**Background**

We harvest apples under contract and build our own field equipment. Pickers are hard to find for the few weeks when the fruit is ripe. We need a tethered fruit-picking drone system: a self-propelled platform with a bin trailer, whose drones pick both sides of an alley. We'll build 20 systems a year.

**Goals**

- Six drones pick at once, from trees up to 5 m high in rows 2.4 to 4 m apart.
- Each drone carries one fruit of up to 0.7 kg and reaches at least 300 mm into the foliage beyond its own body. Its body is at most 650 mm long and wide.
- A drone may bump a branch or the platform at 1 m/s without harm to either.
- The fruit is sold fresh, so each hand-over on its way to the bin must be cushioned.
- The system fills three bins before it needs a fork lift.

**Constraints**

- Bins are wooden, 1,200 x 1,000 x 750 mm, on two lengthwise skids 120 mm wide and 540 mm between centres. A full one weighs 420 kg.
- With its trailer, the system is at most 2.3 m wide, 11.5 m long and 3 m high between blocks, and 3.7 t without fruit.
- It turns at the headland within an outer radius of 7 m.
- It works at 1 km/h and moves between blocks at 4 km/h, and climbs 10% on grass fully laden.
- The drones' supply is 48 V DC, 10 kW in all.
- Stop buttons on both sides halt travel and belts at once, but let the drones land before their power goes.
- It works in dust and dew, from 5 to 35 °C.

Our shop fabricates, machines, paints and assembles. Outside firms mould, cast, forge, print and heat-treat for us, and supply composites, electronics, hydraulics and rubber.

# The design

**What the brief asks in numbers**

The heaviest fruit, 0.7 kg, hangs well ahead of the drone, so pitch balance sizes the rotors. Fully laden, the train weighs about 5.0 t (3.3 t with two empty bins, plus four full ones), or 49 kN. A 10% grade with 7% rolling resistance asks 8.3 kN of pull.

**Getting fruit from tree to bin**

1. *Belt under the drones.* Flying every fruit to the bin costs a drone at the first deck 4.1 m each way, or 8 s a fruit at 1 m/s. Instead it drops the fruit through rubber flaps onto one belt, 3,550 mm between drums and rising 19.5°. Four decks follow the belt at 1,105, 1,535, 1,940 and 2,195 mm, each with a flap housing. Two drones belong to each of the first three.

2. *Bin filler.* The belt ends about 2.1 m up, so a finger belt, 1,410 mm between drums, lowers the fruit onto a padded turning disc. The filler rises 600 mm as the bin fills.

3. *Empties above, full bins below.* Two more bin lengths in line would make the train about 12.6 m long. A rack at 1,600 mm over the full bins keeps it at 10.2 m, at the price of a lift table with 1,000 mm of travel. One bin under the filler and two on the rack make three.

4. *Chains under the skids.* Each conveyor has two 16B-1 chains on steel rails, 540 mm apart like the skids. Between platform and table the shafts are 441 mm apart. That is less than half a bin's length, so a bin reaches the next chains before it can tip.

**A drone that balances a long nose**

5. *Suction on a rod.* Fingers would need room around each fruit. A 45 mm bellows cup, rated 53 N, holds the 7 N fruit from the front. Its pump stays on the platform and draws through the tether. The cup's lip stands 333 mm beyond the bumper. The rod is phenolic tube, 15.9 x 14 mm. At its front bearing the fruit bends it with 6.9 N x 435 mm = 3.0 N m, or 19 MPa.

6. *Four ducted rotors.* A drone weighs 3.6 kg by adding up its parts. With 7 N of fruit and about 11 N of tether weight and reel pull, it lifts 53 N. The fruit's 6.9 N x 665 mm, over rotors 130 mm ahead of and behind the centre, puts 22 N on each front rotor. Each gives 25 N at 0.22 N m.

7. *Body.* Two 1.5 mm phenolic laminate plates stand 65 mm apart on aluminium spacers. Ducts and a net keep twigs off the propellers from the sides and above. A foam bumper stands 39 mm outside the plates; the 1.8 J of a 1 m/s bump needs 90 N over 20 mm of squeeze.

8. *Twist.* A 0.6 N m gear motor turns the rod. The rotary air joint's two O-rings take about 0.3 N m, which leaves 0.3 N m for the stalk. Whether that parts it, and whether the cup holds a dewy fruit from the side, is to be tested.

**Tether and power**

9. Each tether holds two 4 mm² cores, data, a 6 mm hose and an aramid cord. The cord hangs on a ledge in the drone's anchor, so plugs and hose carry no pull. At 55 A, full thrust, 6 m of tether drops 12 m x 0.0175 / 4 x 55 = 2.9 V. A spring reel under the deck takes in the slack.

10. A 25 kW diesel drives the pumps and a 12 kW alternator. Two 5 kW rectifiers with buffer batteries give 48 V. In steady hover a rotor lifts about 12 N, and power falls with thrust to the power 1.5, so six drones draw about 5 kW.

**Carrying and steering the train**

11. *Frame.* The main rails are 80 x 120 x 8 mm S355 tube. The overhang behind the rear axle puts about 4.2 kN m on each lower rail, near 50 MPa.

12. *Steered bogie.* Two steering knuckles would need king pins and a track rod. A close pair of front wheels on one slewing ring needs one cylinder, and turns under the upper rails. The price is a narrow front footing. The wheels' spacing must be worked out against tipping on a side slope with the filler up, then tilt-tested; a wider pair is harder to steer.

13. *Hitch near the rear axle.* A full bin on the table loads the hitch with about 1.5 kN. At 420 mm behind the axle this takes 0.3 kN off the steered wheels; at the platform's tail the same load would take 1.2 kN. The eye swings 70° each way, and a full-lock turn uses 60°.

**Drives: needed against given**

| Axis | Needs | Has, rated |
|---|---|---|
| Four wheels | 8.3 kN | 4 x 900 N m / 0.37 m = 9.7 kN, only while all four grip |
| Steering | to be tested at standstill | 1,500 N m straight ahead, about 1,280 at full lock |
| Main belt, 20 kg of fruit | 9 N m | 40 N m |
| Bin chains, two full bins at friction 0.2 | 80 N m | 130 N m |
| Filler lift, about 120 kg | 1.2 kN | 2.0 kN |
| Table lift, about 100 kg and an empty bin | 1.5 kN | 3.8 kN |
| Finger belt, fruit going down | to be tested | 40 N m |
| Spreader disc | to be tested | 15 N m |

The table's relief opens at 4.6 kN, below the 5.1 kN of table and full bin, so it shouldn't lift a full bin by mistake. That is a margin of only a tenth, and a relief's pressure rises with flow, so it must be proved with a full bin.

**Making it at 20 a year**

- *Frames:* sawn tube and laser-cut plate, welded and painted. Square cuts wherever pieces meet square.
- *Sheet:* cabinets, guards and housings in S235; deck wings in 5052 aluminium; laser-cut, then bent or rolled.
- *Ducts:* 480 a year pay for an injection mould. PA6, 1.3 mm walls, about 1° of draft, motor on four thin spokes.
- *Bumpers:* 120 a year, pressed in a two-part mould. The slot for the rod's collar is open below, so the tool draws.
- *Hood, cowl, legs, brackets, anchor:* printed PA12 powder, since none justifies a mould.
- *Shafts, guide bars, air joint:* stainless and aluminium, turned or milled.
- *Bought:* engine, pumps, cylinders, wheel motors, bearings, chains, belts, reels, cameras, computers and rotor motors.

**Cables and hoses**

Feeds to the reels of the first two decks are tied along the upper rails. The trailer's hoses and lead cross directly over the hitch bolt, so a turn doesn't stretch them.

**Assembly and service**

1. Weld and paint the frames.
2. Fit slewing ring, bogie, steering cylinder and wheels.
3. Fit out the cabinets, which are welded to the frame, then slide in the oil tank, valves, engine and generator from the rear.
4. Fit drums, filler and belts; tension by screws.
5. Fit housings, decks, markers and reels; couple the trailer.
6. Build each drone upward from its bottom plate: boards, twist drive, bumper, ducts, top plate, net, rod.

The nose guard unbolts to reach the tail drum's bearings. Both belts open at a hinge pin.

**Check against the brief**

The model doesn't yet have the changes called for in point 12 and below. All of them hold up its release.

- Six drones: met, with six reels, eight tether sockets and eight vacuum valves.
- Reach: met at the top. A fruit 5 m up and 2 m from the alley's centre needs 4.2 m of the 6 m tether from the lowest deck. Low fruit in 2.4 m rows: to be tested. Only 475 mm lies between the decks and the line of trees, less than a drone's width, so it must be picked ahead of the machine.
- 0.7 kg fruit: missed. It's carried in steady flight only, with 3 N to spare on each front rotor. Gusts are to be tested. A strong one could bring the drone down on someone, so the front rotors need more thrust, to be set by test, at a cost in weight and current.
- Reach into foliage: met, 332 mm past the rod's collar. Body: met, 589 x 554 mm over the collar.
- 1 m/s bump: missed. Head-on, the cup and rod strike first, which is to be tested. From below, twigs can pass between the spokes to the propellers, so the ducts need a net there too, at a cost in thrust.
- Cushioning: missed. Fruit can fall up to 300 mm from flaps to belt, and a similar way from the last fingers to the disc; these are the likeliest places for bruises. The belt's bed must be padded under the flaps, and the disc's pad thickened, by drop tests; the belt will drag more. The first and last flap openings are 270 mm long and end just short of the steel drums; at 360 mm, like the other two, they would reach up to 85 mm over them. The spreader motor's hoses run along the filler's cheek and under its foot, 98 mm above the disc's pad, so a 76 mm apple passes below them; a shorter way across would hang at 59 mm. A 0.7 kg apple is about 115 mm across and still rubs on them, so a way for the hoses that clears it too must be worked out. The thicker pad takes from this height, and from the 123 mm under the foot itself, so both must be settled together.
- Three bins: met. The bins' skids fit the chains. The raised disc clears the bin's rim by only 13 mm, so bins can't be heaped, and bins change only with the trailer straight. Nailed bins vary in height, so the tallest must be measured and the lift's stroke set by it.
- Width 2.06 m, length 10.2 m, height 2.71 m with the filler down: met. Raised for picking, the filler reaches 3.31 m, and it can't come down into fruit, so a bin more than half full must move to the trailer before the train leaves a block. The decks have no holders for parked drones. Each drone needs one that latches, lest it slide off onto someone; it may hide a marker.
- Mass: to be weighed. The budget is 3.02 t; adding up the pieces gives 3.3 t with two empty bins. The third bin, oil, fuel and the changes called for here must fit into the 0.4 t that is left.
- Turning: met, 6.3 m outer radius at 28° of lock.
- 1 km/h, and 4 km/h between blocks: met, 4.6 km/h with the wheel motors as drawn. With the stronger ones called for below, the larger pump must keep up the 4 km/h.
- 10% grade: missed. The rated drive force is enough only while all four wheels grip, and a full bin behind the rear axle takes load off the front pair. If that pair slips, half the 9.7 kN can't climb, so the rear pair needs stronger motors, sized from weighed axle loads, and a larger pump, whose room over the valves is to be checked. Whether so light a front pair still steers uphill is to be tested.
- 48 V: met. 10 kW: missed, as it lasts only in spells. With the 1.5 kW vacuum pump and 0.5 kW at 24 V for the cabinets, none of the alternator's 12 kW is left for losses, so the batteries must help. A larger alternator must carry all of these; whether the engine can drive it beside the larger hydraulic pump is to be worked out.
- Stops: two buttons on each side cut travel and belts at once. How soon both stand still, and the delay for landing, are to be tested.
- Dust, dew and temperature: dew missed, the rest to be tested. The drones' boards and computers lie open to dew, so they need a protective coating.

The trailer's axle beam is the most stressed tube I've checked: 10.9 kN x 560 mm gives about 130 MPa at rest. Jolts and fatigue at its welds come on top and must be worked out, which may call for a heavier tube. It is then to be proven on rough ground.

design.py (build123d, millimetres) builds the pieces and their assembly, and ends with product, the parts list, where each made piece names the folder of its shop programs. Part 1 of 7:

FILE: design.py
"""Six tethered fruit-picking drones on a self-propelled harvest platform with its bin trailer."""

import math

from build123d import *


# ---------------------------------------------------------------- sizes of a drone
# x runs along the rod; z = 0 is the underside of the bottom plate.
PLATE_L, PLATE_W, PLATE_R, PLATE_T = 510, 476, 100, 1.5
SPACER_H = 65
TOP_Z = PLATE_T + SPACER_H  # underside of the top plate
ROOF_Z = TOP_Z + PLATE_T
SPACER_IN = 7  # spacers from the plates' edge
SPACER_X, SPACER_Y = 45, 55  # spacers from the middle of a side and of an end
INNER_SPACER_Y = 105  # two more carry the middle of the top plate
BUMPER_OUT, BUMPER_UNDER, BUMPER_TOP, BUMPER_TONGUE, BUMPER_GAP = 39, -5, 88, 3.5, 0.4
BUMPER_CROWN = 5  # its highest and lowest lines, from the plates' edge
SADDLE_Z, SADDLE_W, SADDLE_RAMP, SADDLE_R = 70, 210, 50, 40  # it dips under the camera hood
BUMPER_MID = (BUMPER_UNDER + BUMPER_TOP) / 2
DUCT_X, DUCT_Y, DUCT_R, DUCT_WALL, DUCT_DRAFT = 130, 120, 88, 1.3, 1.3
SPOKE_ANGLE, SPOKE_T, SPOKE_ROOT = 30, 2.4, 0.6
DUCT_BOSS_R, DUCT_PASS_R, LIP_R, LIP_Z = 82, 104, 7, 72  # the top plate lifts off over the ducts' mouths
MOTOR_Z, HUB_D, HUB_FLOOR, HUB_HOLE = 18, 38, 3, 9
MOTOR_D, MOTOR_H, MOTOR_PCD, MOTOR_STUD = 37.3, 30, 19, 16  # outrunner 3115: four M3 on 19, M5 shaft
PROP_D, PROP_HUB_H = 172, 8
BLADE = [(5, 9, 35), (25, 20, 26), (50, 21, 17), (75, 14, 12), (PROP_D / 2 - 0.5, 6, 10)]  # radius, chord, pitch angle
LEAD_Z, LEAD_HOLE = 21, 5  # the motor leads lie on a spoke and pass the duct's wall here
NET_T, NET_PITCH, NET_WIRE, NET_SKIRT, NET_DOME, NET_SLOPE = 1, 16, 1.2, 14, 16, 13
RIM_W = 12
RIM_Z = ROOF_Z + NET_T
NET_TOP = RIM_Z + NET_SKIRT + NET_DOME
COWL_R, COWL_TOP_R, COWL_H, COWL_WALL, COWL_SCREW_X = 100, 64, 27, 1.5, 82
FAN_X, FAN_A, FAN_H, FAN_HOLES = -24, 40, 7, 32  # 40 mm fan, holes on a 32 square
DISC_X, DISC_D, DISC_T = 2 * NET_PITCH, 40, 3
COMPUTER_HOLES = (74, 50)
ROD_Z, ROD_D, ROD_BORE, ROD_FROM, ROD_TO = 32, 15.9, 14, -50, 556  # a 16 mm tube, ground to slide into its bearings
ADAPTER_D, ADAPTER_L, ADAPTER_SPIGOT, AIR_BORE = 21, 15, 20, 8
CUP_THREAD, CUP_PITCH, CUP_DRILL, CUP_TAPPED = 13.16, 1.337, 11.8, 11  # G1/4
NIPPLE_D, NIPPLE_L, NIPPLE_THREAD, NIPPLE_HEX = 16, 10, 9.5, (17, 6)
CUP_D, CUP_L, CUP_FOLDS = 45, 50, 4
CUP_FROM = ROD_TO + ADAPTER_L + NIPPLE_HEX[1]
GLUE_PLAY, SEAT_PLAY = 0.1, 0.04  # for epoxy, and for retaining compound on machined seats
COLLAR_W, COLLAR_FROM, COLLAR_SCREW = 30, 228, (242, 8)
COLLAR_ROOM = (0.2, 1)  # play and draft of its slot in the bumper
BEARING_BORE, BEARING_D, BEARING_W = 16, 24, 5  # sealed ball bearing 16 x 24 x 5
BLOCK_X, BLOCK_L, BLOCK_W, BLOCK_H, BLOCK_LIP = -80, 48, 30, 50, 3  # the rotary air joint
BLOCK_REAR = BLOCK_X - BLOCK_L / 2
BLOCK_FEET, BLOCK_EARS = (34, 20), (11, 13)
PORT_D, PORT_DEEP, PORT_BORE, SENSOR_UP = 9.73, 8, 6, 14  # G1/8
TWIST_PLATE_T, TWIST_PCD = 3, 17
# The spindle's steps from the motor forward: diameter, length
SPINDLE = {"hub": (11, 8), "seal": (23.8, 27), "shoulder": (18, 2), "journal": (BEARING_BORE - SEAT_PLAY, 14), "spigot": (ROD_BORE - GLUE_PLAY, 25)}
MOTOR_SEAT, AIR_CROSS = (4.02, 9), 5
SPINDLE_FROM = BLOCK_REAR + 3
SEAL_X, SEAL_GROOVE, AIR_GROOVE, SET_SCREW_X = (-89.5, -70), (21.5, 2), (18, 10), -97.5  # the greased O-rings are squeezed 15%
ANCHOR_FEET, ANCHOR_D, ANCHOR_H = (72, 44), 34, 40
SWIVEL_D, SWIVEL_W, SWIVEL_BALL, SWIVEL_BORE = 32, 12, 26, 16  # spherical cable grip
SWIVEL_Z = SWIVEL_W / 2 - ANCHOR_H
SPLICE_Z, SPLICE_L, SPLICE_D, TETHER_D, HOSE_D = -110, 50, 17, 11, 6
CORD_D, CORD_OUT, CORD_ANGLE, CORD_STOP = 1.5, 7, -30, (4.5, 5)  # the tether's aramid strength cord, and the sleeve crimped on its end
CORD_LEDGE, CORD_LEDGE_Z, CORD_HOLE = (6, 19, 6), -8, 2  # the sleeve hangs on this ledge in the anchor
FAIRLEAD_PLAY = 0.8  # the ball under a deck lies loose in its cage
BOARD_Z, BOARD_T, BOARD_R = 10.5, 1.6, 3
POWER_AT, POWER_SIZE, POWER_HOLES = (0, 56), (76, 60), (68, 52)
FLIGHT_AT, FLIGHT_SIZE, FLIGHT_HOLES = (0, -54), (60, 56), (30.5, 30.5)  # flight controllers' 30.5 pattern
# The boards' sockets
POWER_PORTS = {"tether": (0, -21), "rotor 1": (22, 23), "rotor 2": (-22, -22), "rotor 3": (22, -22), "rotor 4": (-22, 23), "computer": (-6, 24), "flight": (6, 24)}
FLIGHT_PORTS = {"supply": (22, 24), "rotor 1": (5, 24), "rotor 2": (-5, -24), "rotor 3": (5, -24), "rotor 4": (-5, 24), "vacuum": (-22, 24), "range": (-21, -24), "computer": (22, -24), "twist": (-26, 0)}
ESC_AT, ESC = (15, 135), (26, 50, 7)
LEGS, LEG_D, LEG_L, LEG_HOLES, FOOT_T = [(170, 0, 0), (-232, 160, 70), (-232, -160, -70)], 20, 77, 30, 3
EYE_Y, EYE_Z, EYE_TILT, EYE_SCREW = 200, -17, 45, (15, 226)  # the back of a lower camera; its bracket's screws
TRACKER, TRACKER_HOLES = (108, 24.5, 12.5), 50  # two M3, 50 apart
DEPTH_CAMERA, DEPTH_HOLES, CAMERA_Z = (90, 25, 25), 45, 90  # two M3, 45 apart
HOOD_FROM, HOOD_L, HOOD_BASE, HOOD_TOP, HOOD_H, HOOD_WALL = 243.5, 28.5, 204, 160, 43, 2
HOOD_Z = RIM_Z + PLATE_T
POD_X, POD, POD_HOLES = -205, (44, 40, 26), 52
GROMMETS = {"small": (14, 10, 18, 2), "large": (20, 15, 25, 2), "cabinet": (60, 50, 70, 3)}  # hole, bore, flange and its thickness
PILOT_SMALL, CLEAR_M3 = 2.3, 3.4  # for 2.9 tapping screws and M3

# Where each drone hovers: x, y and z of its underside, and its heading
DRONES = [(-955, 365, 2635, 188), (725, 185, 1970, -18), (-475, 920, 2020, 195), (570, 1600, 1785, 140), (-395, 1850, 2330, 190), (695, 3300, 2540, -8)]
CEILING = 5000  # the tallest trees

# ---------------------------------------------------------------- sizes of the platform
# y = 0 is the front edge of the first deck.
MAIN, SQ80, SQ60, SQ40, SQ30 = (80, 120, 8), (80, 80, 4), (60, 60, 4), (40, 40, 4), (30, 30, 2)  # hollow sections: wide, high, wall
CORNER = 1.5  # their corner radius, in walls
HEAVY_T, MID_T, SIDE_T, SHEET_T = 20, 10, 4, 2
TAPPED, CLEAR = 4, 5  # M4, with play for a welded frame
DOOR_PILOT, DOOR_CLEAR = 3.8, 5.5  # for 4.8 tapping screws
RAIL_X = 340
RAIL_IN, RAIL_OUT = RAIL_X - MAIN[0] / 2, RAIL_X + MAIN[0] / 2
LOWER_TOP, UPPER_TOP = 600, 980
LOWER_Z, UPPER_Z = LOWER_TOP - MAIN[1] / 2, UPPER_TOP - MAIN[1] / 2
LOWER_UNDER, UPPER_UNDER = LOWER_TOP - MAIN[1], UPPER_TOP - MAIN[1]
UPPER_FROM, UPPER_TO, LOWER_FROM = 960, 4050, 1950
POST_Y, CROSS_Y = (1990, 3000, 4010), (1990, 2700, 3200, 3950)
BED_L, BED_W = 2040, 580
BED_TOP = LOWER_TOP + MID_T
REAR_BEAM_L = 1360
TYRE_R, TYRE_W, FRONT_TYRE_W, RIM_R, TREAD_H, TREAD_BARS = 370, 290, 250, 190, 22, 16
TREAD_BAR = [(0.02, 5, 0.3, 30), (0.22, 14, 0.3, 34), (0.44, 20, 12, 45)]  # share of the tyre's width, degrees round it, depth of its top and of its root
FRONT_Y, REAR_Y = 1300, 3650
WHEEL_BODY_D, WHEEL_FLANGE_PCD, WHEEL_FLANGE_T, WHEEL_PCD, HUB_FACE, WHEEL_OFFSET, DISC_STEEL = 190, 224, 18, 140, 153, 27, 8  # five bolts on 140
LEG_X, AXLE_PLATE_W, FRONT_OFFSET = 105, 280, -13
RING_D, RING_H, RING_OUTER_PCD, RING_INNER_PCD, RING_HOLE, RING_STEP = 280, 50, 245, 140, 100, 10
SLEW_Z, SLEW_L = UPPER_UNDER - HEAVY_T, 380
BOGIE_Z = SLEW_Z - RING_H - HEAVY_T
WEB_Y, WEB_H = 115, 280
LEVER, STEER_RANGE = 200, 28
RAM_CLOSED, RAM_STROKE, RAM_EYE_W, PIN_D, PIN_L, PIN_THREAD = 405, 200, 28, 25, 30, 27  # shoulder screws ISO 7379
RAM_Y = FRONT_Y + RAM_CLOSED + RAM_STROKE / 2
RAM_Z = BOGIE_Z + HEAVY_T + PIN_L / 2
BOSS_D, BOSS_THREAD, RAM_PAD = 50, 31, (180, 64)
RAM_PAD_Z = UPPER_TOP - SQ80[1] - HEAVY_T
BOSS_L = RAM_PAD_Z - RAM_Z - PIN_L / 2
GUARD_BAR_D, GUARD_BAR_BORE, GUARD_BAR_L, GUARD_BAR_UP, BAR_CAP_D, BAR_CAP_L, BAR_CAP_GRIP = 20, 16, 970, 45, 28, 100, 0.6
NOSE_Y, NOSE_Z, NOSE_RAKE = 782, 790, 25  # the foot of its face
NOSE = [(255, 0, (0, 285)), (RAIL_OUT + SIDE_T / 2, 165, (10, 190)), (RAIL_OUT + SIDE_T / 2, 330, (-65, 50))]  # x and depth of each fold, and its ends along the rake
NOSE_BOLTS = [(UPPER_FROM + along, UPPER_Z) for along in (35, 95)]
MUDGUARD_W, MUDGUARD, SKIRT_R = 370, (420, 380, 790, 370), 380  # half its length, z of its ends and of its top, radius
ENGINE_Y, ENGINE_FEET, GENERATOR_Y, GENERATOR_FEET, OIL_Y, OIL_FEET = 3130, (500, 420), 3720, (380, 240), 2200, (540, 280)
VALVE_Y, VALVE_FEET, VALVE_BLOCK = 2560, (440, 110), (400, 154, 110)
CRANK_Z, PUMP_HOLES, ENGINE_L = 220, 106, 640  # SAE A flange

DECK_Y, DECK_Z = (0, 1180, 2375, 3775), (1105, 1535, 1940, 2195)
DECK_W, WING_W, WING_L, TOP_WING_L, WING_H, WING_CORNER = 1450, 419, 1160, 1790, 45, (65, 130)
NOTCH_L, NOTCH_W = 480, 160
DECK_RAIL_X, DECK_RAIL_L, TOP_RAIL_FROM = 285, 1350, 3690
DECK_IN, DECK_OUT = DECK_RAIL_X - SQ40[0] / 2, DECK_RAIL_X + SQ40[0] / 2
DECK_END = DECK_Y[3] + TOP_WING_L
ARM_L, ARM_IN, ARM_SCREWS, LAMP_ALONG, LAMP_HOLES = 385, 150, (25, 365), 290, 40
ARM_Y = [(y + ARM_IN, y + length - ARM_IN) for y, length in zip(DECK_Y, (WING_L,) * 3 + (TOP_WING_L,))]
COLUMN_X, REAR_COLUMN_X = DECK_OUT + SQ60[0] / 2, 640
REAR_BEAM_Y = ARM_Y[3][1]
MIDDLE_L, MIDDLE_SCREW = 420, 40
CHEEK_FROM, CHEEK_L, CHEEK_H = 130, 450, 390
PANELS = [(ARM_Y[1][0] - SQ60[0] / 2, 2380, 990, 1490), (ARM_Y[2][0] - SQ60[0] / 2, ARM_Y[3][0] + SQ60[0] / 2, 1130, 1895)]  # y of both ends, z of both edges
PANEL_SCREW_IN = 50
PANEL_SCREW_Z = [(low + PANEL_SCREW_IN, high - PANEL_SCREW_IN) for _, _, low, high in PANELS]
PANEL_SCREWS = [[(y, z) for y in ys for z in zs] for ys, zs in zip((ARM_Y[1], (*ARM_Y[2], ARM_Y[3][0])), PANEL_SCREW_Z)]
LUG_OUT, LUG_AHEAD, LUG_DROP, LUG_W, LUG_LAP = 10, 140, 55, 30, 50  # a tether's fairlead, from the top of its arm's end
REEL_BACK, REEL_DROP, REEL_PLATE_T, REEL_BOLTS = 180, 170, 6, 60  # its reel, from there too
REEL_D, REEL_CORE, REEL_W, REEL_CHEEK, REEL_FOOT, REEL_HUB_D, REEL_SPINDLE, SLIP_RING_L = 220, 150, 56, 3, 12, 90, 30, 40
MARKER_T, MARKERS = 1, {"large": (520, 400), "square": (280, 280), "small": (190, 190), "long": (210, 300), "shelf": (220, 225)}
WING_MARKERS = {"long": (500, 195), "small": (600, 590), "square": (515, 920)}  # x, and y from the deck's front
TOP_MARKERS = {"square": [(515, 215), (515, 500)], "small": [(600, 900)], "long": [(505, 1580)]}
SHELF_TOP, SHELF_W, SHELF_BARS_Y = 280, 990, (-60, -245)
BOW_R, BOW_CORNER_R, BOW_ANGLE = 760, 50, 35  # its front arc reaches that angle to each side
BRACE_ANGLE, BRACE_Z = 40, 600
BRACE_MITRES = (BRACE_ANGLE - 90, BRACE_ANGLE)
STRIP_ANGLE, STRIP_R, STRIP_WING = 6.8, 100, 325
HOUSING_IN, HOUSING_L, HOUSING_W, HOUSING_H, HOUSING_NOSE, HOUSING_FOOT, HOUSING_LEDGE = 645, 640, 540, 135, 130, 34, 20
HOUSING_Y = [y + HOUSING_IN for y in DECK_Y[:3]] + [TOP_RAIL_FROM]
HOUSING_SCREWS = (82, 562)
FLAP_FRAME_L, FLAP_EDGE, FLAP_T, FLAP_SHORT = 440, 40, 5, 90  # the first and last openings are shorter by the latter, to end clear of the drums
FLAP_CLAMP_W, FLAP_SCREW_IN, FLAP_SCREWS_Y = 60, 12, (-145, 0, 145)
HOOP_D, HOOP_H, HOOP_R, HOOP_AT, HOOP_BAR_Z, HOOP_BAR_H = 10, 280, 20, 620, 205, 30

SLOPE, TAIL, CONVEYOR_L = 19.5, (850, 903), 3550
DRUM_D, DRUM_WALL, DRUM_L, BELT_W, BELT_T, CLEAT_H, CLEAT_PITCH = 100, 4, 456, 440, 3, 25, 200
SIDE_X, SIDE_UP, SIDE_DOWN, SIDE_ENDS = 246, 130, 95, (90, 270)
SHAFT_D, SHAFT_END, DRIVE_END, KEY, KEYWAY_DEPTH, KEY_AT = 25, 290, 320, (8, 7, 40), 4, -292  # key DIN 6885 A
UNIT_HOLES, UNIT_L, UNIT_T, TAKE_UP, TENSION_X = 99, 130, 14, 24, 90  # flange bearing UCFL205
TENSION_L, INSERT_R, INSERT_SCREW_Z = 60, 17, 31.5  # the tension screws; a bearing's locking collar
JACK_D, JACK_OUT, JACK_LUG = 6, 8, (30, 14)  # the finger belt's tension screws, on lugs low enough to pass between the top rails
STAY_Y, STAY_DROP, TIES = (ARM_Y[1][0], ARM_Y[1][1], ARM_Y[2][1], ARM_Y[3][0]), 50, 4
CHUTE_AT, CHUTE_L, CHUTE_H, CHUTE_SLOPE = (4270, 2040), 230, 90, 10  # its foam pad is 5 clear of the cleats, 15 of the fingers
TAIL_BOARD_AT, TAIL_BOARD_L, TAIL_BOARD_SLOPE = (778, 950), 200, 101  # the tail board keeps fruit from rolling off the belt's foot
FILLER_Y, FILLER_Z, FILLER_L, FILLER_W, FILLER_FOOT = DECK_Y[3] + TOP_WING_L / 2, 1110, 1410, 220, 185
TOWER_W, TOWER_OVER, TOWER_UNDER = 350, 190, 170  # the tower's head, from the upper drum
FINGER_L, FINGERS, FINGER_W, FINGER_SLANT = 110, 11, 16, 20  # on the way down the fingers point up, and cradle the fruit
FILLER_TIES = (245, 1135)  # behind the guide brackets
LIFT, GUIDE_Y, GUIDE_D, SLEEVE_D, SLEEVE_L, BUSH = 600, 70, 30, 60, 200, (36, 30, 44, 4)  # bush: seat, length, flange, its thickness
BUSH_PRESS = 0.05  # r7 in H7
BRACKET_W, BRACKET_H, BRACKET_BOLTS = 70, 95, (36, 70)
BRACKET_REACH = COLUMN_X - SIDE_X - SIDE_T
GUIDE_THREAD = 25
GUIDE_TOP = DECK_Z[3] + BUSH[3]
GUIDE_L = SLEEVE_L + 2 * BUSH[3] + LIFT
LIFT_HOLES, LIFT_PLATE_Z = 90, DECK_Z[3] - SQ40[1]
SPREADER_D, SPREADER_Z, SPREADER_HUB, SPREADER_SHAFT, SPREADER_HOLES, PAD_T = 600, 790, (40, 30), 16, 90, 10
BACKING_D, BACKING_T = 300, 6
BIN, SKID_X, SKID = (1000, 1200, 750), 270, (120, 100)

RED_POST_X, CABINET_X, CABINET_Y, CABINET_Z, BACK_PLATE = 510, 540, 2520, 820, (700, 900)
CABINET, CABINET_UP, DOOR_LIP, DOOR_SCREWS = (600, 480, 190), 205, 25, 400
DOOR_PLAY, DOOR_GAP, DOOR_SEAL = 0.4, 2.2, (10, 3)  # the foam is squeezed by about a quarter
DEVICE_X, DEVICE_HOLES, CABLE_HOLE_UP = 150, 120, 110
EARTH_AT, BED_EARTH = (0, -170), (245, 3480)  # studs in a cabinet and on the engine bed
DEVICE_W, DEVICE_SIZES = 200, {"fleet": (220, 90), "switch": (130, 60), "vehicle": (180, 60), "safety": (150, 110)}  # high, deep
ANTENNA_AT, ANTENNA_D, ANTENNA_H = (560, 5000, DECK_Z[3] + SHEET_T), 80, 15  # on the top deck, behind the filler's tower
RECTIFIER, RECTIFIER_UP, RECTIFIER_HOLES = (600, 390, 190), -255, (440, 290)
RIB_SLOT, RIB_SLOTS, RIB_PITCH, HANDLE, HANDLE_UP = (50, 140, 22), 4, 40, (110, 34, 18), 20  # deep, high, wide; long, standing out, thick
STRAP_W, STRAP_T, STRAP_R, STRAP_FOOT, STRAP_STUD, STRAP_HOLE, STRAP_PLAY = 25, 3, 6, 42, 30, 7, 3
STUD_FLANGE_D, STUD_FLANGE_T = 16, 1
STRAP_UP = {"cabinet": 80, "rectifier": -75}  # from the middle of the back plate
STOP_Z, STOP_HOLES = 1250, 88
TANK_X, TANK_Y, TANK_BEAMS, TANK_BEAM_L, TANK_FEET = 690, 4480, 240, 425, (170, 400)
FUEL_TANK, VACUUM_UNIT, VACUUM_VALVES, VALVES_OUT = (330, 340, 300), (260, 340, 820), (150, 240, 180), 30
ISLAND_FOOT, ISLAND_BOLTS = (300, 4), (100, 274)  # long and thick
LOUVRE, LOUVRES, LOUVRE_PITCH, LOUVRE_IN = (130, 30, 22), 9, 40, 35

# ---------------------------------------------------------------- sizes of the four bin conveyors
# Under the filler, on the trailer's lift table, in its store of full bins and on its rack of empty ones, a bin's skids ride on two chains.
CHAIN_PITCH, CHAIN_W, CHAIN_INSIDE, LINK_H, ROLLER_D = 25.4, 31, 17, 21, 15.88  # roller chain ISO 606 16B-1
TEETH, TOOTH_W, TOOTH_TIP_D, TOOTH_FLARE, SPROCKET_HUB = 12, 16.2, 109, 25, (77, 29)
PITCH_R = CHAIN_PITCH / 2 / math.sin(math.pi / TEETH)
SHORT_RUN, LONG_RUN = 48 * CHAIN_PITCH, 98 * CHAIN_PITCH  # from shaft to shaft
CHAIN_RAIL_UP, CHAIN_RAIL_BACK = PITCH_R - LINK_H / 2 - 0.1, 65  # a rail's top and its ends, from the shafts
CHAIN_RAIL_IN = SKID_X - SQ60[0] / 2
END_PLATE_X, END_PLATE_L, END_PLATE_H, DRIVE_PLATE_NOSE, IDLER_SLOT = CHAIN_RAIL_IN - MID_T, 170, 76, 75, (13, 22)  # the slot is wide and long
CHAIN_SHAFT_END, CHAIN_KEY_L, SPROCKET_SCREW_IN, CHAIN_MOTOR_DROP = SKID_X + 10, 28, 21, 70
CHAIN_KEYS = (10 - SKID_X, 40 - END_PLATE_X, SKID_X - 10)  # under both sprockets and the motor
BIN_PLAY, BIN_GUIDE_H, BIN_STOP = 10, 50, (60, 90)  # play at each side, as nailed bins differ by some millimetres
FLARE_L, FLARE_ANGLE = 120, 15  # the guides lead a bin in that comes up to 30 off the line
BIN_GUIDE_X = SKID_X + SKID[0] / 2 + BIN_PLAY + MID_T / 2
BIN_UP = LINK_H + 0.1  # a bin's skids, over the rails

# ---------------------------------------------------------------- sizes of the trailer
TRAILER_TURN, TRAILER_SECTION, TRAILER_FROM, TRAILER_TO, TRAILER_UNDER = 3, (80, 120, 5), 5900, 9600, 300
TRAILER_TOP, BEAM_Z = TRAILER_UNDER + TRAILER_SECTION[1], TRAILER_UNDER - SQ80[1] / 2  # rails lie on the beams, the axle and the drawbar
GANTRY_Y, GANTRY_X, GANTRY_TOP = (6440, 9560), 850, 2600
GANTRY_IN, HEAD_UNDER = GANTRY_X - SQ60[0] / 2, GANTRY_TOP - SQ60[1]
TABLE_Y, TABLE_TIES, TABLE_LIFT, STORE_FROM, STORE_TIES = 6350, 400, 1000, 7130, (7340, 8400, 9500)
RACK_TIES = (*STORE_TIES[:2], 9410)  # the last stands clear of the drive plates
RACK_TOP = LOWER_TOP + TABLE_LIFT
TABLE_REAR = TABLE_Y + SQ60[0] / 2
TABLE_BAR_X, TABLE_BAR_Y, BAR_LUG = 760, TABLE_REAR + SLEEVE_D / 2, (90, 84)
TABLE_BAR_Z, TABLE_BAR_L = LOWER_TOP - SLEEVE_L - BUSH[3], SLEEVE_L + 2 * BUSH[3] + TABLE_LIFT
HOIST_X, HOIST_TOP, HOIST_L, HOIST_FLANGE_T, HANGER_Z = 660, HEAD_UNDER - HEAVY_T, TABLE_LIFT + 110, 18, 380  # the table's two cylinders
BIN_VALVES, BIN_VALVE_FEET = (200, 100, 90), (250, 110)
AXLE_Y, TRAILER_TYRE_R, TRAILER_TYRE_W, TRAILER_RIM_R, TRAILER_TRACK = 7700, 295, 230, 127, 1800
AXLE = (80, 80, 8)  # and the drawbar
STUB_L, STUB_HOLES, STUB_FLANGE = 130, (120, 50), (160, 90)
# The hitch lies close behind the rear axle, where the trailer's pull has little lever on the steered wheels.
HITCH_Y, HITCH_D, HITCH_HOLE, HITCH_RANGE, HITCH_POST_Z = CROSS_Y[-1] + 120, 30, 22, 70, 270  # a bush on an M20 bolt
EYE_R, EYE_W, EYE_L, EYE_HOLE, CLEVIS_T, HITCH_PLAY = 45, 60, 230, 35, 12, 9  # the eye has room to rock on rough ground
DRAWBAR_FROM, EAR_ALONG, EAR_R = HITCH_Y + 55, 75, 20
TRAILER_GUARD_W, TRAILER_GUARD, GUARD_STAY_Z = 260, (335, 255, 625, 300), TRAILER_UNDER - SQ40[1] / 2  # half its length, z of its ends and of its top, radius
GUARD_HOOP_D, GUARD_HOOP_WALL, GUARD_HOOP_H, GUARD_HOOP_R = 20, 2, 300, 50
APPLE_D = 76

UP, DOWN = (Align.CENTER, Align.CENTER, Align.MIN), (Align.CENTER, Align.CENTER, Align.MAX)
SIDES = (-1, 1)


# ---------------------------------------------------------------- shared ways of building
def sin(degrees):
    return math.sin(math.radians(degrees))


def cos(degrees):
    return math.cos(math.radians(degrees))


def corners(x, y, at=(0, 0)):
    """The corners of a rectangular hole pattern."""
    return [(at[0] + a * x / 2, at[1] + b * y / 2) for a in SIDES for b in SIDES]


def circle_of(d, count, start=0):
    """A bolt circle."""
    return [(d / 2 * cos(start + 360 * k / count), d / 2 * sin(start + 360 * k / count)) for k in range(count)]


def holes(places, d):
    """A sketch of equal holes."""
    with BuildSketch() as sketch:
        with Locations(*places):
            Circle(d / 2)
    return sketch.sketch


def section(points):
    """A half section (radius, z) to revolve."""
    with BuildSketch(Plane.XZ) as sketch:
        with BuildLine():
            Polyline(*points, close=True)
        make_face()
    return sketch.sketch


def bent_section(points, t, radius=None):
    """The section of sheet t thick, bent along a centre line."""
    with BuildSketch() as sketch:
        with BuildLine():
            FilletPolyline(*points, radius=(radius or t) + t / 2)
        trace(line_width=t)
    return sketch.sketch


def bent_bar(start, heading, moves, t, high):
    """Flat bar on edge. moves: a length to feed, or an angle to the left and its radius."""
    at, way = Vector(*start), Vector(cos(heading), sin(heading))
    with BuildPart() as bar:
        with BuildSketch():
            with BuildLine():
                for move in moves:
                    leg = JernArc(at, way, move[1], move[0]) if isinstance(move, tuple) else Line(at, at + way * move)
                    at, way = leg @ 1, leg % 1
            trace(line_width=t)
        extrude(amount=high, dir=(0, 0, 1))
    return bar.part


def folded_strip(points, t, spans):
    """Sheet that is bent along z at each inner point of a centre line, and reaches from one z to another at each point."""
    points = [Vector(*p) for p in points]
    ways = [(b - a).normalized() for a, b in zip(points, points[1:])]
    backs = [0] + [2 * t * math.tan(math.radians(u.get_angle(v) / 2)) for u, v in zip(ways, ways[1:])] + [0]
    with BuildPart() as strip:
        for k, way in enumerate(ways):
            start, end = points[k] + way * backs[k], points[k + 1] - way * backs[k + 1]
            length = (end - start).length
            with BuildSketch(Plane(start, x_dir=way, z_dir=way.cross(Vector(0, 0, 1)))):
                Polygon((0, spans[k][0]), (length, spans[k + 1][0]), (length, spans[k + 1][1]), (0, spans[k][1]), align=None)
            extrude(amount=t / 2, both=True)
            if backs[k + 1]:
                with BuildSketch(Plane.XY.offset(spans[k + 1][0])):
                    with BuildLine():
                        TangentArc(end, points[k + 1] + ways[k + 1] * backs[k + 1], tangent=way)
                    trace(line_width=t)
                extrude(amount=spans[k + 1][1] - spans[k + 1][0], dir=(0, 0, 1))
    return strip.part


def box_tube(size, length, drilled=(), mitres=(0, 0)):
    """A hollow section along z. drilled: (1 for the +y wall or -1, z, diameter)."""
    w, h, wall = size
    with BuildPart() as tube:
        with BuildSketch(Plane.XY.offset(-w)):
            RectangleRounded(w, h, CORNER * wall)
            RectangleRounded(w - 2 * wall, h - 2 * wall, (CORNER - 1) * wall, mode=Mode.SUBTRACT)
        extrude(amount=length + 2 * w)
        split(bisect_by=Plane((0, 0, 0), z_dir=(-sin(mitres[0]), 0, cos(mitres[0]))), keep=Keep.TOP)
        split(bisect_by=Plane((0, 0, length), z_dir=(-sin(mitres[1]), 0, cos(mitres[1]))), keep=Keep.BOTTOM)
        for side, z, d in drilled:
            with Locations(Location((0, side * h / 2, z), (90, 0, 0))):
                Cylinder(d / 2, 3 * wall, mode=Mode.SUBTRACT)
    return tube.part


def tray(outline, t, height, flanged):
    """Sheet on z = 0 within an anticlockwise outline, with the flanged edges folded up to that height."""
    points = [Vector(*p) for p in outline]
    ways = [(b - a).normalized() for a, b in zip(points, points[1:] + points[:1])]
    inward = [Vector(-w.Y, w.X) for w in ways]
    lines = [Axis(p + n * (2 * t if k in flanged else 0), w) for k, (p, w, n) in enumerate(zip(points, ways, inward))]
    base = [lines[k - 1].intersect(lines[k]) for k in range(len(lines))]
    with BuildPart() as part:
        with BuildSketch():
            Polygon(*[(p.X, p.Y) for p in base], align=None)
        extrude(amount=t)
        for k in flanged:
            a, b = base[k] + ways[k], base[(k + 1) % len(base)] - ways[k]
            with BuildSketch(Plane(a, x_dir=-inward[k], z_dir=-ways[k])):
                with BuildLine():
                    RadiusArc((0, 0), (2 * t, 2 * t), -2 * t)
                    Polyline((2 * t, 2 * t), (2 * t, height), (t, height), (t, 2 * t))
                    RadiusArc((t, 2 * t), (0, t), t)
                    Line((0, t), (0, 0))
                make_face()
            extrude(amount=-(b - a).length)
    return part.part


def flat_plate(w, h, t, radius=0, drilled=()):
    """A rectangular plate about the origin. drilled: (places, diameter)."""
    with BuildPart() as plate:
        with BuildSketch():
            RectangleRounded(w, h, radius) if radius else Rectangle(w, h)
            for places, d in drilled:
                add(holes(places, d), mode=Mode.SUBTRACT)
        extrude(amount=t)
    return plate.part


# ---------------------------------------------------------------- standard fasteners
def button_screw(d, length, head=5.7, high=1.65):
    """ISO 7380, and with a larger head the pan-head tapping screws."""
    with BuildPart() as screw:
        revolve(section([(0, -length), (d / 2, -length), (d / 2, 0), (head / 2, 0), (head / 2, high / 3), (head / 4, high), (0, high)]), Axis.Z)
        with BuildSketch(Plane.XY.offset(high)):
            RegularPolygon(d / 3, 6, major_radius=False)
        extrude(amount=-0.6 * high, mode=Mode.SUBTRACT)
    return screw.part


def small_tapping_screw(length=9.5):
    return button_screw(2.9, length, 5.5, 2.4)


def tapping_screw():
    return button_screw(4.8, 16, 9.1, 4)


HEXAGONS = {3: (5.5, 2), 5: (8, 3.5), 6: (10, 4), 8: (13, 5.3), 10: (16, 6.4), 12: (18, 7.5), 16: (24, 10), 20: (30, 12.5)}  # across flats, head
LOCK_NUTS = {3: 4, 5: 6.2, 6: 7, 10: 11.4, 12: 14.4, 20: 24}  # heights, ISO 10511


def bolt(d, length):
    """ISO 4017."""
    with BuildPart() as part:
        with BuildSketch():
            RegularPolygon(HEXAGONS[d][0] / 2, 6, major_radius=False)
        extrude(amount=HEXAGONS[d][1])
        Cylinder(d / 2, length, align=DOWN)
    return part.part


def nut(d, high=None):
    with BuildPart() as part:
        with BuildSketch():
            RegularPolygon(HEXAGONS[d][0] / 2, 6, major_radius=False)
            Circle(d / 2, mode=Mode.SUBTRACT)
        extrude(amount=high or LOCK_NUTS[d])
    return part.part


def set_screw(d, length):
    """ISO 4026."""
    with BuildPart() as screw:
        Cylinder(d / 2, length, align=DOWN)
        with BuildSketch():
            RegularPolygon(d / 4, 6, major_radius=False)
        extrude(amount=-d / 2, mode=Mode.SUBTRACT)
    return screw.part


def grommet(size, panel):
    """A flange on the panel, which lies under z = 0, and a tapered lip that snaps behind it."""
    hole, bore, outside, t = GROMMETS[size]
    r, lip = hole / 2, 0.7
    with BuildPart() as part:
        revolve(section([(bore / 2, t), (outside / 2, t), (outside / 2, 0), (r, 0), (r, -panel), (r + lip, -panel), (r - lip, -panel - t), (bore / 2, -panel - t)]), Axis.Z)
        fillet(part.edges().filter_by(GeomType.CIRCLE).group_by(Axis.Z)[-1], 0.4 * t)
    return part.part


def ring(bore, outside, width):
    with BuildPart() as part:
        Cylinder(outside / 2, width, align=UP)
        Cylinder(bore / 2, width, align=UP, mode=Mode.SUBTRACT)
    return part.part


# ---------------------------------------------------------------- a drone: patterns that several pieces share
# Each duct's centre, and the heading of the spoke that carries its motor's leads
DUCTS = [(DUCT_X, DUCT_Y, 180 + SPOKE_ANGLE), (-DUCT_X, -DUCT_Y, SPOKE_ANGLE), (DUCT_X, -DUCT_Y, 180 - SPOKE_ANGLE), (-DUCT_X, DUCT_Y, -SPOKE_ANGLE)]
DUCT_CENTRES = [duct[:2] for duct in DUCTS]
DUCT_SCREWS = [(x + u, y + v) for x, y, turn in DUCTS for u, v in circle_of(2 * DUCT_BOSS_R, 4, turn)]
SPACER_CORNER = PLATE_R - (PLATE_R - SPACER_IN) * cos(45)
HOOD_SPACERS = [(PLATE_L / 2 - SPACER_IN, s * SPACER_Y) for s in SIDES]
RIM_SPACERS = [(-x, y) for x, y in HOOD_SPACERS] + corners(2 * SPACER_X, PLATE_W - 2 * SPACER_IN) + corners(PLATE_L - 2 * SPACER_CORNER, PLATE_W - 2 * SPACER_CORNER)
SPACERS, INNER_SPACERS = HOOD_SPACERS + RIM_SPACERS, [(0, s * INNER_SPACER_Y) for s in SIDES]
LEG_SCREWS = [(x + u, y + v) for x, y, turn in LEGS for u, v in circle_of(LEG_HOLES, 2, turn)]
EYE_SCREWS = corners(2 * EYE_SCREW[0], 2 * EYE_SCREW[1])
POD_SCREWS = [(POD_X, s * POD_HOLES / 2) for s in SIDES]
COLLAR_SCREWS = [(COLLAR_SCREW[0], s * COLLAR_SCREW[1]) for s in SIDES]
BLOCK_SCREWS = corners(*BLOCK_FEET, (BLOCK_X, 0))
EAR_SCREWS = [(s * BLOCK_EARS[0], s * BLOCK_EARS[1]) for s in SIDES]
COWL_SCREWS = [(0, s * COWL_SCREW_X) for s in SIDES]
BOARD_SCREWS = corners(*POWER_HOLES, POWER_AT) + corners(*FLIGHT_HOLES, FLIGHT_AT)
EYE_CABLE, ROOF_CABLE = (0, EYE_Y - 26), (56, 0)  # cable holes in the bottom and top plates
FLOOR_HOLES, ROOF_HOLES = [EYE_CABLE, (0, -EYE_CABLE[1]), (POD_X, 0)], [ROOF_CABLE, (-ROOF_CABLE[0], 0)]
EYE_FACE = Plane((0, EYE_Y, EYE_Z), x_dir=(1, 0, 0), z_dir=(0, sin(EYE_TILT), -cos(EYE_TILT)))


# ---------------------------------------------------------------- a drone: made pieces
def make_bottom_plate():
    with BuildSketch() as opening:  # with an ear under the end of each spoke
        Circle(DUCT_R)
        with PolarLocations(DUCT_BOSS_R + 10, 4):
            SlotCenterToCenter(20, 9, mode=Mode.SUBTRACT)
        fillet([v for v in opening.vertices() if math.hypot(v.X, v.Y) > DUCT_R - 0.01], 2.5)
    with BuildPart() as plate:
        with BuildSketch():
            RectangleRounded(PLATE_L, PLATE_W, PLATE_R)
            with Locations(*[Location((x, y), turn) for x, y, turn in DUCTS]):
                add(opening.sketch, mode=Mode.SUBTRACT)
            add(holes([(0, 0), (BLOCK_X, 0)], 20), mode=Mode.SUBTRACT)  # tether leads, hose fitting
            add(holes(FLOOR_HOLES, GROMMETS["small"][0]), mode=Mode.SUBTRACT)
            add(holes(SPACERS + INNER_SPACERS + DUCT_SCREWS + LEG_SCREWS + EYE_SCREWS + POD_SCREWS + COLLAR_SCREWS + BLOCK_SCREWS + corners(*ANCHOR_FEET), CLEAR_M3), mode=Mode.SUBTRACT)
        extrude(amount=PLATE_T)
    return plate.part


def make_top_plate():
    with BuildPart() as plate:
        with BuildSketch():
            RectangleRounded(PLATE_L, PLATE_W, PLATE_R)
            add(holes(DUCT_CENTRES, 2 * DUCT_PASS_R), mode=Mode.SUBTRACT)
            add(holes(ROOF_HOLES, GROMMETS["large"][0]), mode=Mode.SUBTRACT)  # cables and cooling air
            add(holes(SPACERS + INNER_SPACERS + COWL_SCREWS + corners(*COMPUTER_HOLES), CLEAR_M3), mode=Mode.SUBTRACT)
        extrude(amount=PLATE_T)
    return plate.part


def make_net_rim():
    with BuildPart() as rim:
        with BuildSketch():
            RectangleRounded(PLATE_L, PLATE_W, PLATE_R)
            RectangleRounded(PLATE_L - 2 * RIM_W, PLATE_W - 2 * RIM_W, PLATE_R - RIM_W, mode=Mode.SUBTRACT)
            add(holes(SPACERS, CLEAR_M3), mode=Mode.SUBTRACT)
        extrude(amount=PLATE_T)
    return rim.part


def duct_line(offset):
    """The duct's wall and bell mouth, so far inside the plastic from the face that the air touches."""
    throat, r = DUCT_R + DUCT_DRAFT + offset, LIP_R - offset
    with BuildLine() as line:
        Line((DUCT_R + offset, PLATE_T), (throat, LIP_Z))
        ThreePointArc((throat, LIP_Z), (throat + r, LIP_Z + r), (throat + 2 * r, LIP_Z))
        Line((throat + 2 * r, LIP_Z), (throat + 2 * r + 0.1, ROOF_Z))
    return line.wire()


def moulded_duct():
    """As it leaves the mould, without the two drilled holes."""
    face, back, high = duct_line(0), duct_line(DUCT_WALL), MOTOR_Z - PLATE_T
    with BuildPart() as duct:
        with BuildSketch(Plane.XZ):
            with BuildLine():
                add([face, back])
                Line(face @ 0, back @ 0)
                Line(face @ 1, back @ 1)
            make_face()
        revolve(axis=Axis.Z)
        with BuildSketch(Plane.XY.offset(PLATE_T)):
            with PolarLocations((DUCT_R + DUCT_WALL / 2) / 2, 4):
                Rectangle(DUCT_R + DUCT_WALL / 2, SPOKE_T)
        extrude(amount=high, taper=0.7)
        with Locations((0, 0, PLATE_T)):
            Cone(HUB_D / 2 + 0.3, HUB_D / 2, high, align=UP)
            Cone(HUB_D / 2 - 1.7, HUB_D / 2 - 2, high - HUB_FLOOR, align=UP, mode=Mode.SUBTRACT)
            with PolarLocations(DUCT_BOSS_R, 4):
                Cone(3.4, 3.2, 12, align=UP)
                Cone(PILOT_SMALL / 2 + 0.05, PILOT_SMALL / 2 - 0.05, 10, align=UP, mode=Mode.SUBTRACT)
        upright = duct.edges().filter_by(lambda e: e.bounding_box().size.Z > high / 2 and e.center().Z < MOTOR_Z)
        fillet(upright.filter_by(lambda e: SPOKE_T / 4 < min(abs(e.center().X), abs(e.center().Y)) < SPOKE_T), SPOKE_ROOT)
        extrude(holes(circle_of(MOTOR_PCD, 4), CLEAR_M3), MOTOR_Z, mode=Mode.SUBTRACT)
    return duct.part


def make_duct():
    with BuildPart() as duct:
        add(moulded_duct())
        Cylinder(HUB_HOLE / 2, MOTOR_Z, align=UP, mode=Mode.SUBTRACT)
        with Locations(Location((DUCT_R, 0, LEAD_Z), (0, 90, 0))):
            Cylinder(LEAD_HOLE / 2, 8, mode=Mode.SUBTRACT)
    return duct.part


def collar_slot(play=0.0, draft=0.0):
    """The collar's outline, seen along the rod."""
    r = COLLAR_W / 2 + play
    with BuildSketch(Plane.YZ) as sketch:
        with BuildLine():
            Polyline((r, ROD_Z), (r + draft, -10), (-r - draft, -10), (-r, ROD_Z))
            ThreePointArc((-r, ROD_Z), (0, ROD_Z + r), (r, ROD_Z))
        make_face()
    return sketch.sketch


def cushion(edge, proud=0):
    """The outer half of the bumper's section, beside a plate's edge."""
    return EllipticalCenterArc((edge + BUMPER_CROWN, BUMPER_MID), BUMPER_OUT - BUMPER_CROWN + proud, BUMPER_TOP - BUMPER_MID, start_angle=-90, arc_size=180, mode=Mode.PRIVATE)


def make_bumper():
    x, y, round_x, round_y = PLATE_L / 2, PLATE_W / 2, PLATE_L / 2 - PLATE_R, PLATE_W / 2 - PLATE_R
    wall, r = y + BUMPER_GAP * 1.5, BUMPER_CROWN - BUMPER_GAP * 1.5
    with BuildPart() as bumper:
        with BuildLine():  # a quarter of the plates' edge
            Line((0, y), (round_x, y))
            RadiusArc((round_x, y), (x, round_y), PLATE_R)
            Line((x, round_y), (x, 0))
        with BuildSketch(Plane.YZ):  # a full cushion, with a drafted tongue between the plates
            with BuildLine():
                add(cushion(y))
                RadiusArc((wall, BUMPER_TOP - r), (wall + r, BUMPER_TOP), r)
                Polyline((wall, BUMPER_TOP - r), (y + BUMPER_GAP / 2, TOP_Z), (y - BUMPER_TONGUE + 0.6, TOP_Z), (y - BUMPER_TONGUE, BUMPER_MID),
                         (y - BUMPER_TONGUE + 0.6, PLATE_T), (y + BUMPER_GAP / 2, PLATE_T), (wall, BUMPER_UNDER + r))
                RadiusArc((wall + r, BUMPER_UNDER), (wall, BUMPER_UNDER + r), r)
            make_face()
        sweep()
        mirror(about=Plane.YZ)
        mirror(about=Plane.XZ)
        with BuildSketch(Plane.YZ) as saddle:
            Polygon((-SADDLE_W / 2, SADDLE_Z), (SADDLE_W / 2, SADDLE_Z), (SADDLE_W / 2 + SADDLE_RAMP, BUMPER_TOP + 2), (-SADDLE_W / 2 - SADDLE_RAMP, BUMPER_TOP + 2), align=None)
            fillet(saddle.vertices().group_by(Axis.Y)[0], SADDLE_R)
        extrude(amount=PLATE_L, mode=Mode.SUBTRACT)
        extrude(collar_slot(*COLLAR_ROOM), PLATE_L, mode=Mode.SUBTRACT)
    return bumper.part


def make_collar():
    edge = PLATE_L / 2
    with BuildPart() as collar:
        with BuildSketch(Plane.XZ):  # it follows the bumper's round
            with BuildLine():
                Polyline((edge + BUMPER_CROWN, BUMPER_TOP), (COLLAR_FROM, BUMPER_TOP), (COLLAR_FROM, PLATE_T), (edge + 1, PLATE_T), (edge + 1, BUMPER_UNDER), (edge + BUMPER_CROWN, BUMPER_UNDER))
                add(cushion(edge, 1))
            make_face()
        extrude(amount=COLLAR_W, both=True)
        extrude(collar_slot(), PLATE_L, mode=Mode.INTERSECT)
        with Locations(Location((COLLAR_FROM, 0, ROD_Z), (0, 90, 0))):
            Cylinder(BEARING_BORE / 2 + 0.7, PLATE_L, align=UP, mode=Mode.SUBTRACT)
            Cylinder(BEARING_D / 2 - 1.5, BEARING_W + 1.5, align=UP, mode=Mode.SUBTRACT)
            Cylinder((BEARING_D + GLUE_PLAY) / 2, BEARING_W, align=UP, mode=Mode.SUBTRACT)
        extrude(holes(COLLAR_SCREWS, PILOT_SMALL), 12, mode=Mode.SUBTRACT)
    return collar.part


def cowl_body(wall):
    with BuildPart() as body:
        Cone(COWL_R - 2 * wall, COWL_TOP_R - wall / 2, COWL_H - wall, align=UP)
        with Locations(*DUCT_CENTRES):
            Cone(DUCT_R + 2 * LIP_R + 3 + wall, DUCT_R + 2 * LIP_R + 10 + wall, COWL_H, align=UP, mode=Mode.SUBTRACT)
    return body.part


def make_cowl():
    with BuildPart() as cowl:
        add(cowl_body(0))
        add(cowl_body(COWL_WALL), mode=Mode.SUBTRACT)
        extrude(holes(COWL_SCREWS, 7), 12)
        extrude(holes(COWL_SCREWS, PILOT_SMALL), 10, mode=Mode.SUBTRACT)
        with Locations((DISC_X, 0, NET_TOP - NET_T - ROOF_Z)):  # the post under the net's disc
            Cylinder(11, 10, align=DOWN)
            Cylinder(5, NET_T, align=UP)  # through a mesh of the net
            Cylinder(PILOT_SMALL / 2, 20, mode=Mode.SUBTRACT)
        extrude(holes([(FAN_X, 0)], FAN_A - 4) + holes(corners(FAN_HOLES, FAN_HOLES, (FAN_X, 0)), CLEAR_M3), COWL_H, mode=Mode.SUBTRACT)
        with Locations((COWL_R, 0, 0), (-COWL_R, 0, 0)):  # camera cable in front, cooling air behind
            Box(36, 12, 9, align=UP, mode=Mode.SUBTRACT)
    return cowl.part


def make_net_disc():
    with BuildPart() as disc:
        revolve(section([(CLEAR_M3 / 2, 0), (DISC_D / 2, 0), (DISC_D / 2, 1), (DISC_D / 4, DISC_T), (CLEAR_M3 / 2, DISC_T)]), Axis.Z)
    return disc.part


def hood_outline(wall):
    with BuildSketch(Plane.YZ) as sketch:
        Polygon((-HOOD_BASE / 2 + 1.6 * wall, wall), (HOOD_BASE / 2 - 1.6 * wall, wall), (HOOD_TOP / 2 - 0.6 * wall, HOOD_H - wall), (-HOOD_TOP / 2 + 0.6 * wall, HOOD_H - wall), align=None)
        fillet(sketch.vertices().group_by(Axis.Y)[-1], 24 - wall)
    return sketch.sketch


def make_camera_hood():
    lens, back = CAMERA_Z - HOOD_Z, HOOD_L - DEPTH_CAMERA[2] - 0.5
    with BuildPart() as hood:
        extrude(hood_outline(0), HOOD_L, dir=(1, 0, 0))
        fillet(hood.faces().sort_by(Axis.X)[-1].edges().filter_by_position(Axis.Z, 1, HOOD_H), 3)
        extrude(hood_outline(HOOD_WALL), HOOD_L - HOOD_WALL, dir=(1, 0, 0), mode=Mode.SUBTRACT)
        with Locations((back / 2, 0, lens - 5)):  # the bridge that the camera is screwed to
            Box(back, DEPTH_HOLES + 14, HOOD_H - lens + 4, align=UP)
        with BuildSketch(Plane.YZ.offset(back)):
            with Locations((0, lens)):
                SlotOverall(DEPTH_CAMERA[0] + 0.8, DEPTH_CAMERA[1] + 0.8)
        extrude(amount=HOOD_L, mode=Mode.SUBTRACT)
        extrude(Plane.YZ * holes([(s * DEPTH_HOLES / 2, lens) for s in SIDES], CLEAR_M3), back, mode=Mode.SUBTRACT)
        feet = [(x - HOOD_FROM, y) for x, y in HOOD_SPACERS]
        extrude(holes(feet, CLEAR_M3), HOOD_WALL, mode=Mode.SUBTRACT)
        extrude(Pos(0, 0, HOOD_WALL) * holes(feet, 6.5), HOOD_H, mode=Mode.SUBTRACT)  # for the driver
    return hood.part


def make_camera_bracket():
    reach = -EYE_Z / sin(EYE_TILT)
    with BuildPart() as bracket:
        with BuildSketch(EYE_FACE):
            with Locations((0, -reach / 2 + 5)):
                RectangleRounded(TRACKER_HOLES + 12, reach + 10, 4)
            add(holes([(s * TRACKER_HOLES / 2, 0) for s in SIDES], CLEAR_M3), mode=Mode.SUBTRACT)
        extrude(amount=-FOOT_T)
        with BuildSketch(Plane.YZ):  # a web behind the camera
            Polygon((EYE_Y - 16, 0), (EYE_Y - 8, EYE_Z - 5), (EYE_Y - EYE_Z - 3, 0), align=None)
        extrude(amount=3, both=True)
        with BuildSketch():
            with Locations((0, EYE_SCREW[1] - 7)):
                RectangleRounded(TRACKER_HOLES + 12, 24, 4)
            add(holes([(s * EYE_SCREW[0], EYE_SCREW[1]) for s in SIDES], CLEAR_M3), mode=Mode.SUBTRACT)
        extrude(amount=-FOOT_T)
        split(bisect_by=Plane.XY, keep=Keep.BOTTOM)
    return bracket.part


def make_leg():
    with BuildPart() as leg:
        with BuildSketch():
            SlotOverall(LEG_HOLES + 10, LEG_D + 2)
            add(holes(circle_of(LEG_HOLES, 2), CLEAR_M3), mode=Mode.SUBTRACT)
        extrude(amount=-FOOT_T)
        Cylinder(LEG_D / 2, LEG_L, align=DOWN)
        fillet(leg.edges().group_by(Axis.Z)[0], 4)
        Cylinder(LEG_D / 2 - 2, LEG_L - 4, align=DOWN, mode=Mode.SUBTRACT)
    return leg.part


CORD_SEAT = Rot(0, 0, CORD_ANGLE) * Pos(CORD_OUT, 0, CORD_LEDGE_Z)

def make_tether_anchor():
    x, y = ANCHOR_FEET
    with BuildPart() as anchor:
        with BuildSketch():
            for s in SIDES:
                SlotCenterToCenter(math.hypot(x, y), 11, rotation=s * math.degrees(math.atan2(y, x)))
            add(holes(corners(x, y), CLEAR_M3), mode=Mode.SUBTRACT)
        extrude(amount=-FOOT_T)
        revolve(section([(0, 0), (ANCHOR_D / 2 + 5, 0), (ANCHOR_D / 2 + 5, -FOOT_T), (ANCHOR_D / 2 - 2, -14), (ANCHOR_D / 2 + 2, SWIVEL_Z + SWIVEL_W), (ANCHOR_D / 2 + 2, -ANCHOR_H), (0, -ANCHOR_H)]), Axis.Z)
        seat = (SWIVEL_D + GLUE_PLAY) / 2
        revolve(section([(0, 0), (10, 0), (10, -14), (SWIVEL_BALL / 2 + 1, SWIVEL_Z + SWIVEL_W), (SWIVEL_BALL / 2 + 1, SWIVEL_Z + SWIVEL_W / 2), (seat, SWIVEL_Z + SWIVEL_W / 2), (seat, -ANCHOR_H), (0, -ANCHOR_H)]), Axis.Z, mode=Mode.SUBTRACT)
        with Locations(CORD_SEAT):
            Box(*CORD_LEDGE, align=DOWN)
            Cylinder(CORD_HOLE / 2, CORD_LEDGE[2], align=DOWN, mode=Mode.SUBTRACT)
    return anchor.part


def make_board_tray():
    screws = corners(*ANCHOR_FEET) + BOARD_SCREWS
    with BuildPart() as part:
        with BuildSketch(Plane.XY.offset(PLATE_T)):
            with Locations((0, (POWER_AT[1] + POWER_SIZE[1] / 2 - ANCHOR_FEET[1] / 2 - 6) / 2)):
                RectangleRounded(ANCHOR_FEET[0] + 8, POWER_AT[1] + POWER_SIZE[1] / 2 + ANCHOR_FEET[1] / 2 + 6, 4)
            with Locations(FLIGHT_AT):
                RectangleRounded(FLIGHT_HOLES[0] + 10, FLIGHT_SIZE[1], 4)
            with Locations((0, 0), POWER_AT):
                RectangleRounded(56, 40, 8, mode=Mode.SUBTRACT)
        extrude(amount=1.5)
        extrude(Pos(0, 0, PLATE_T) * holes(screws, 6.5), BOARD_Z - PLATE_T)
        extrude(holes(screws, PILOT_SMALL), BOARD_Z, mode=Mode.SUBTRACT)
    return part.part


def make_sensor_pod():
    l, w, h = POD
    with BuildPart() as pod:
        with BuildSketch():
            RectangleRounded(l, w, 8)
        extrude(amount=-h, taper=8)
        fillet(pod.edges().group_by(Axis.Z)[0], 3)
        with BuildSketch():
            SlotOverall(POD_HOLES + 10, 14, rotation=90)
            add(holes(circle_of(POD_HOLES, 2, 90), CLEAR_M3), mode=Mode.SUBTRACT)
        extrude(amount=-FOOT_T)
        with BuildSketch():
            RectangleRounded(l - 12, w - 12, 2)
        extrude(amount=2 - h, mode=Mode.SUBTRACT)
        with BuildSketch():
            SlotOverall(24, 12)
        extrude(amount=-h, mode=Mode.SUBTRACT)
    return pod.part


def make_rod():
    return ring(ROD_BORE, ROD_D, ROD_TO - ROD_FROM)


def make_cup_adapter():
    spigot, thread, floor = (ROD_BORE - GLUE_PLAY) / 2, ADAPTER_L - CUP_TAPPED, ADAPTER_L - CUP_TAPPED - 1.6 * CUP_PITCH
    point = floor - (CUP_DRILL - AIR_BORE) / 2 * sin(20) / cos(20)
    with BuildPart() as adapter:
        revolve(section([(AIR_BORE / 2, -ADAPTER_SPIGOT), (spigot - 0.5, -ADAPTER_SPIGOT), (spigot, 0.5 - ADAPTER_SPIGOT), (spigot, 0), (ADAPTER_D / 2 - 0.5, 0), (ADAPTER_D / 2, 0.5),
                         (ADAPTER_D / 2, ADAPTER_L - 0.5), (ADAPTER_D / 2 - 0.5, ADAPTER_L), (CUP_THREAD / 2, ADAPTER_L), (CUP_THREAD / 2, thread),
                         (CUP_DRILL / 2, thread), (CUP_DRILL / 2, floor), (AIR_BORE / 2, point)]), Axis.Z)
    return adapter.part


def spindle_steps():
    """Diameter, start and end of each step along the spindle."""
    steps, z = {}, 0
    for name, (d, length) in SPINDLE.items():
        steps[name], z = (d, z, z + length), z + length
    return steps
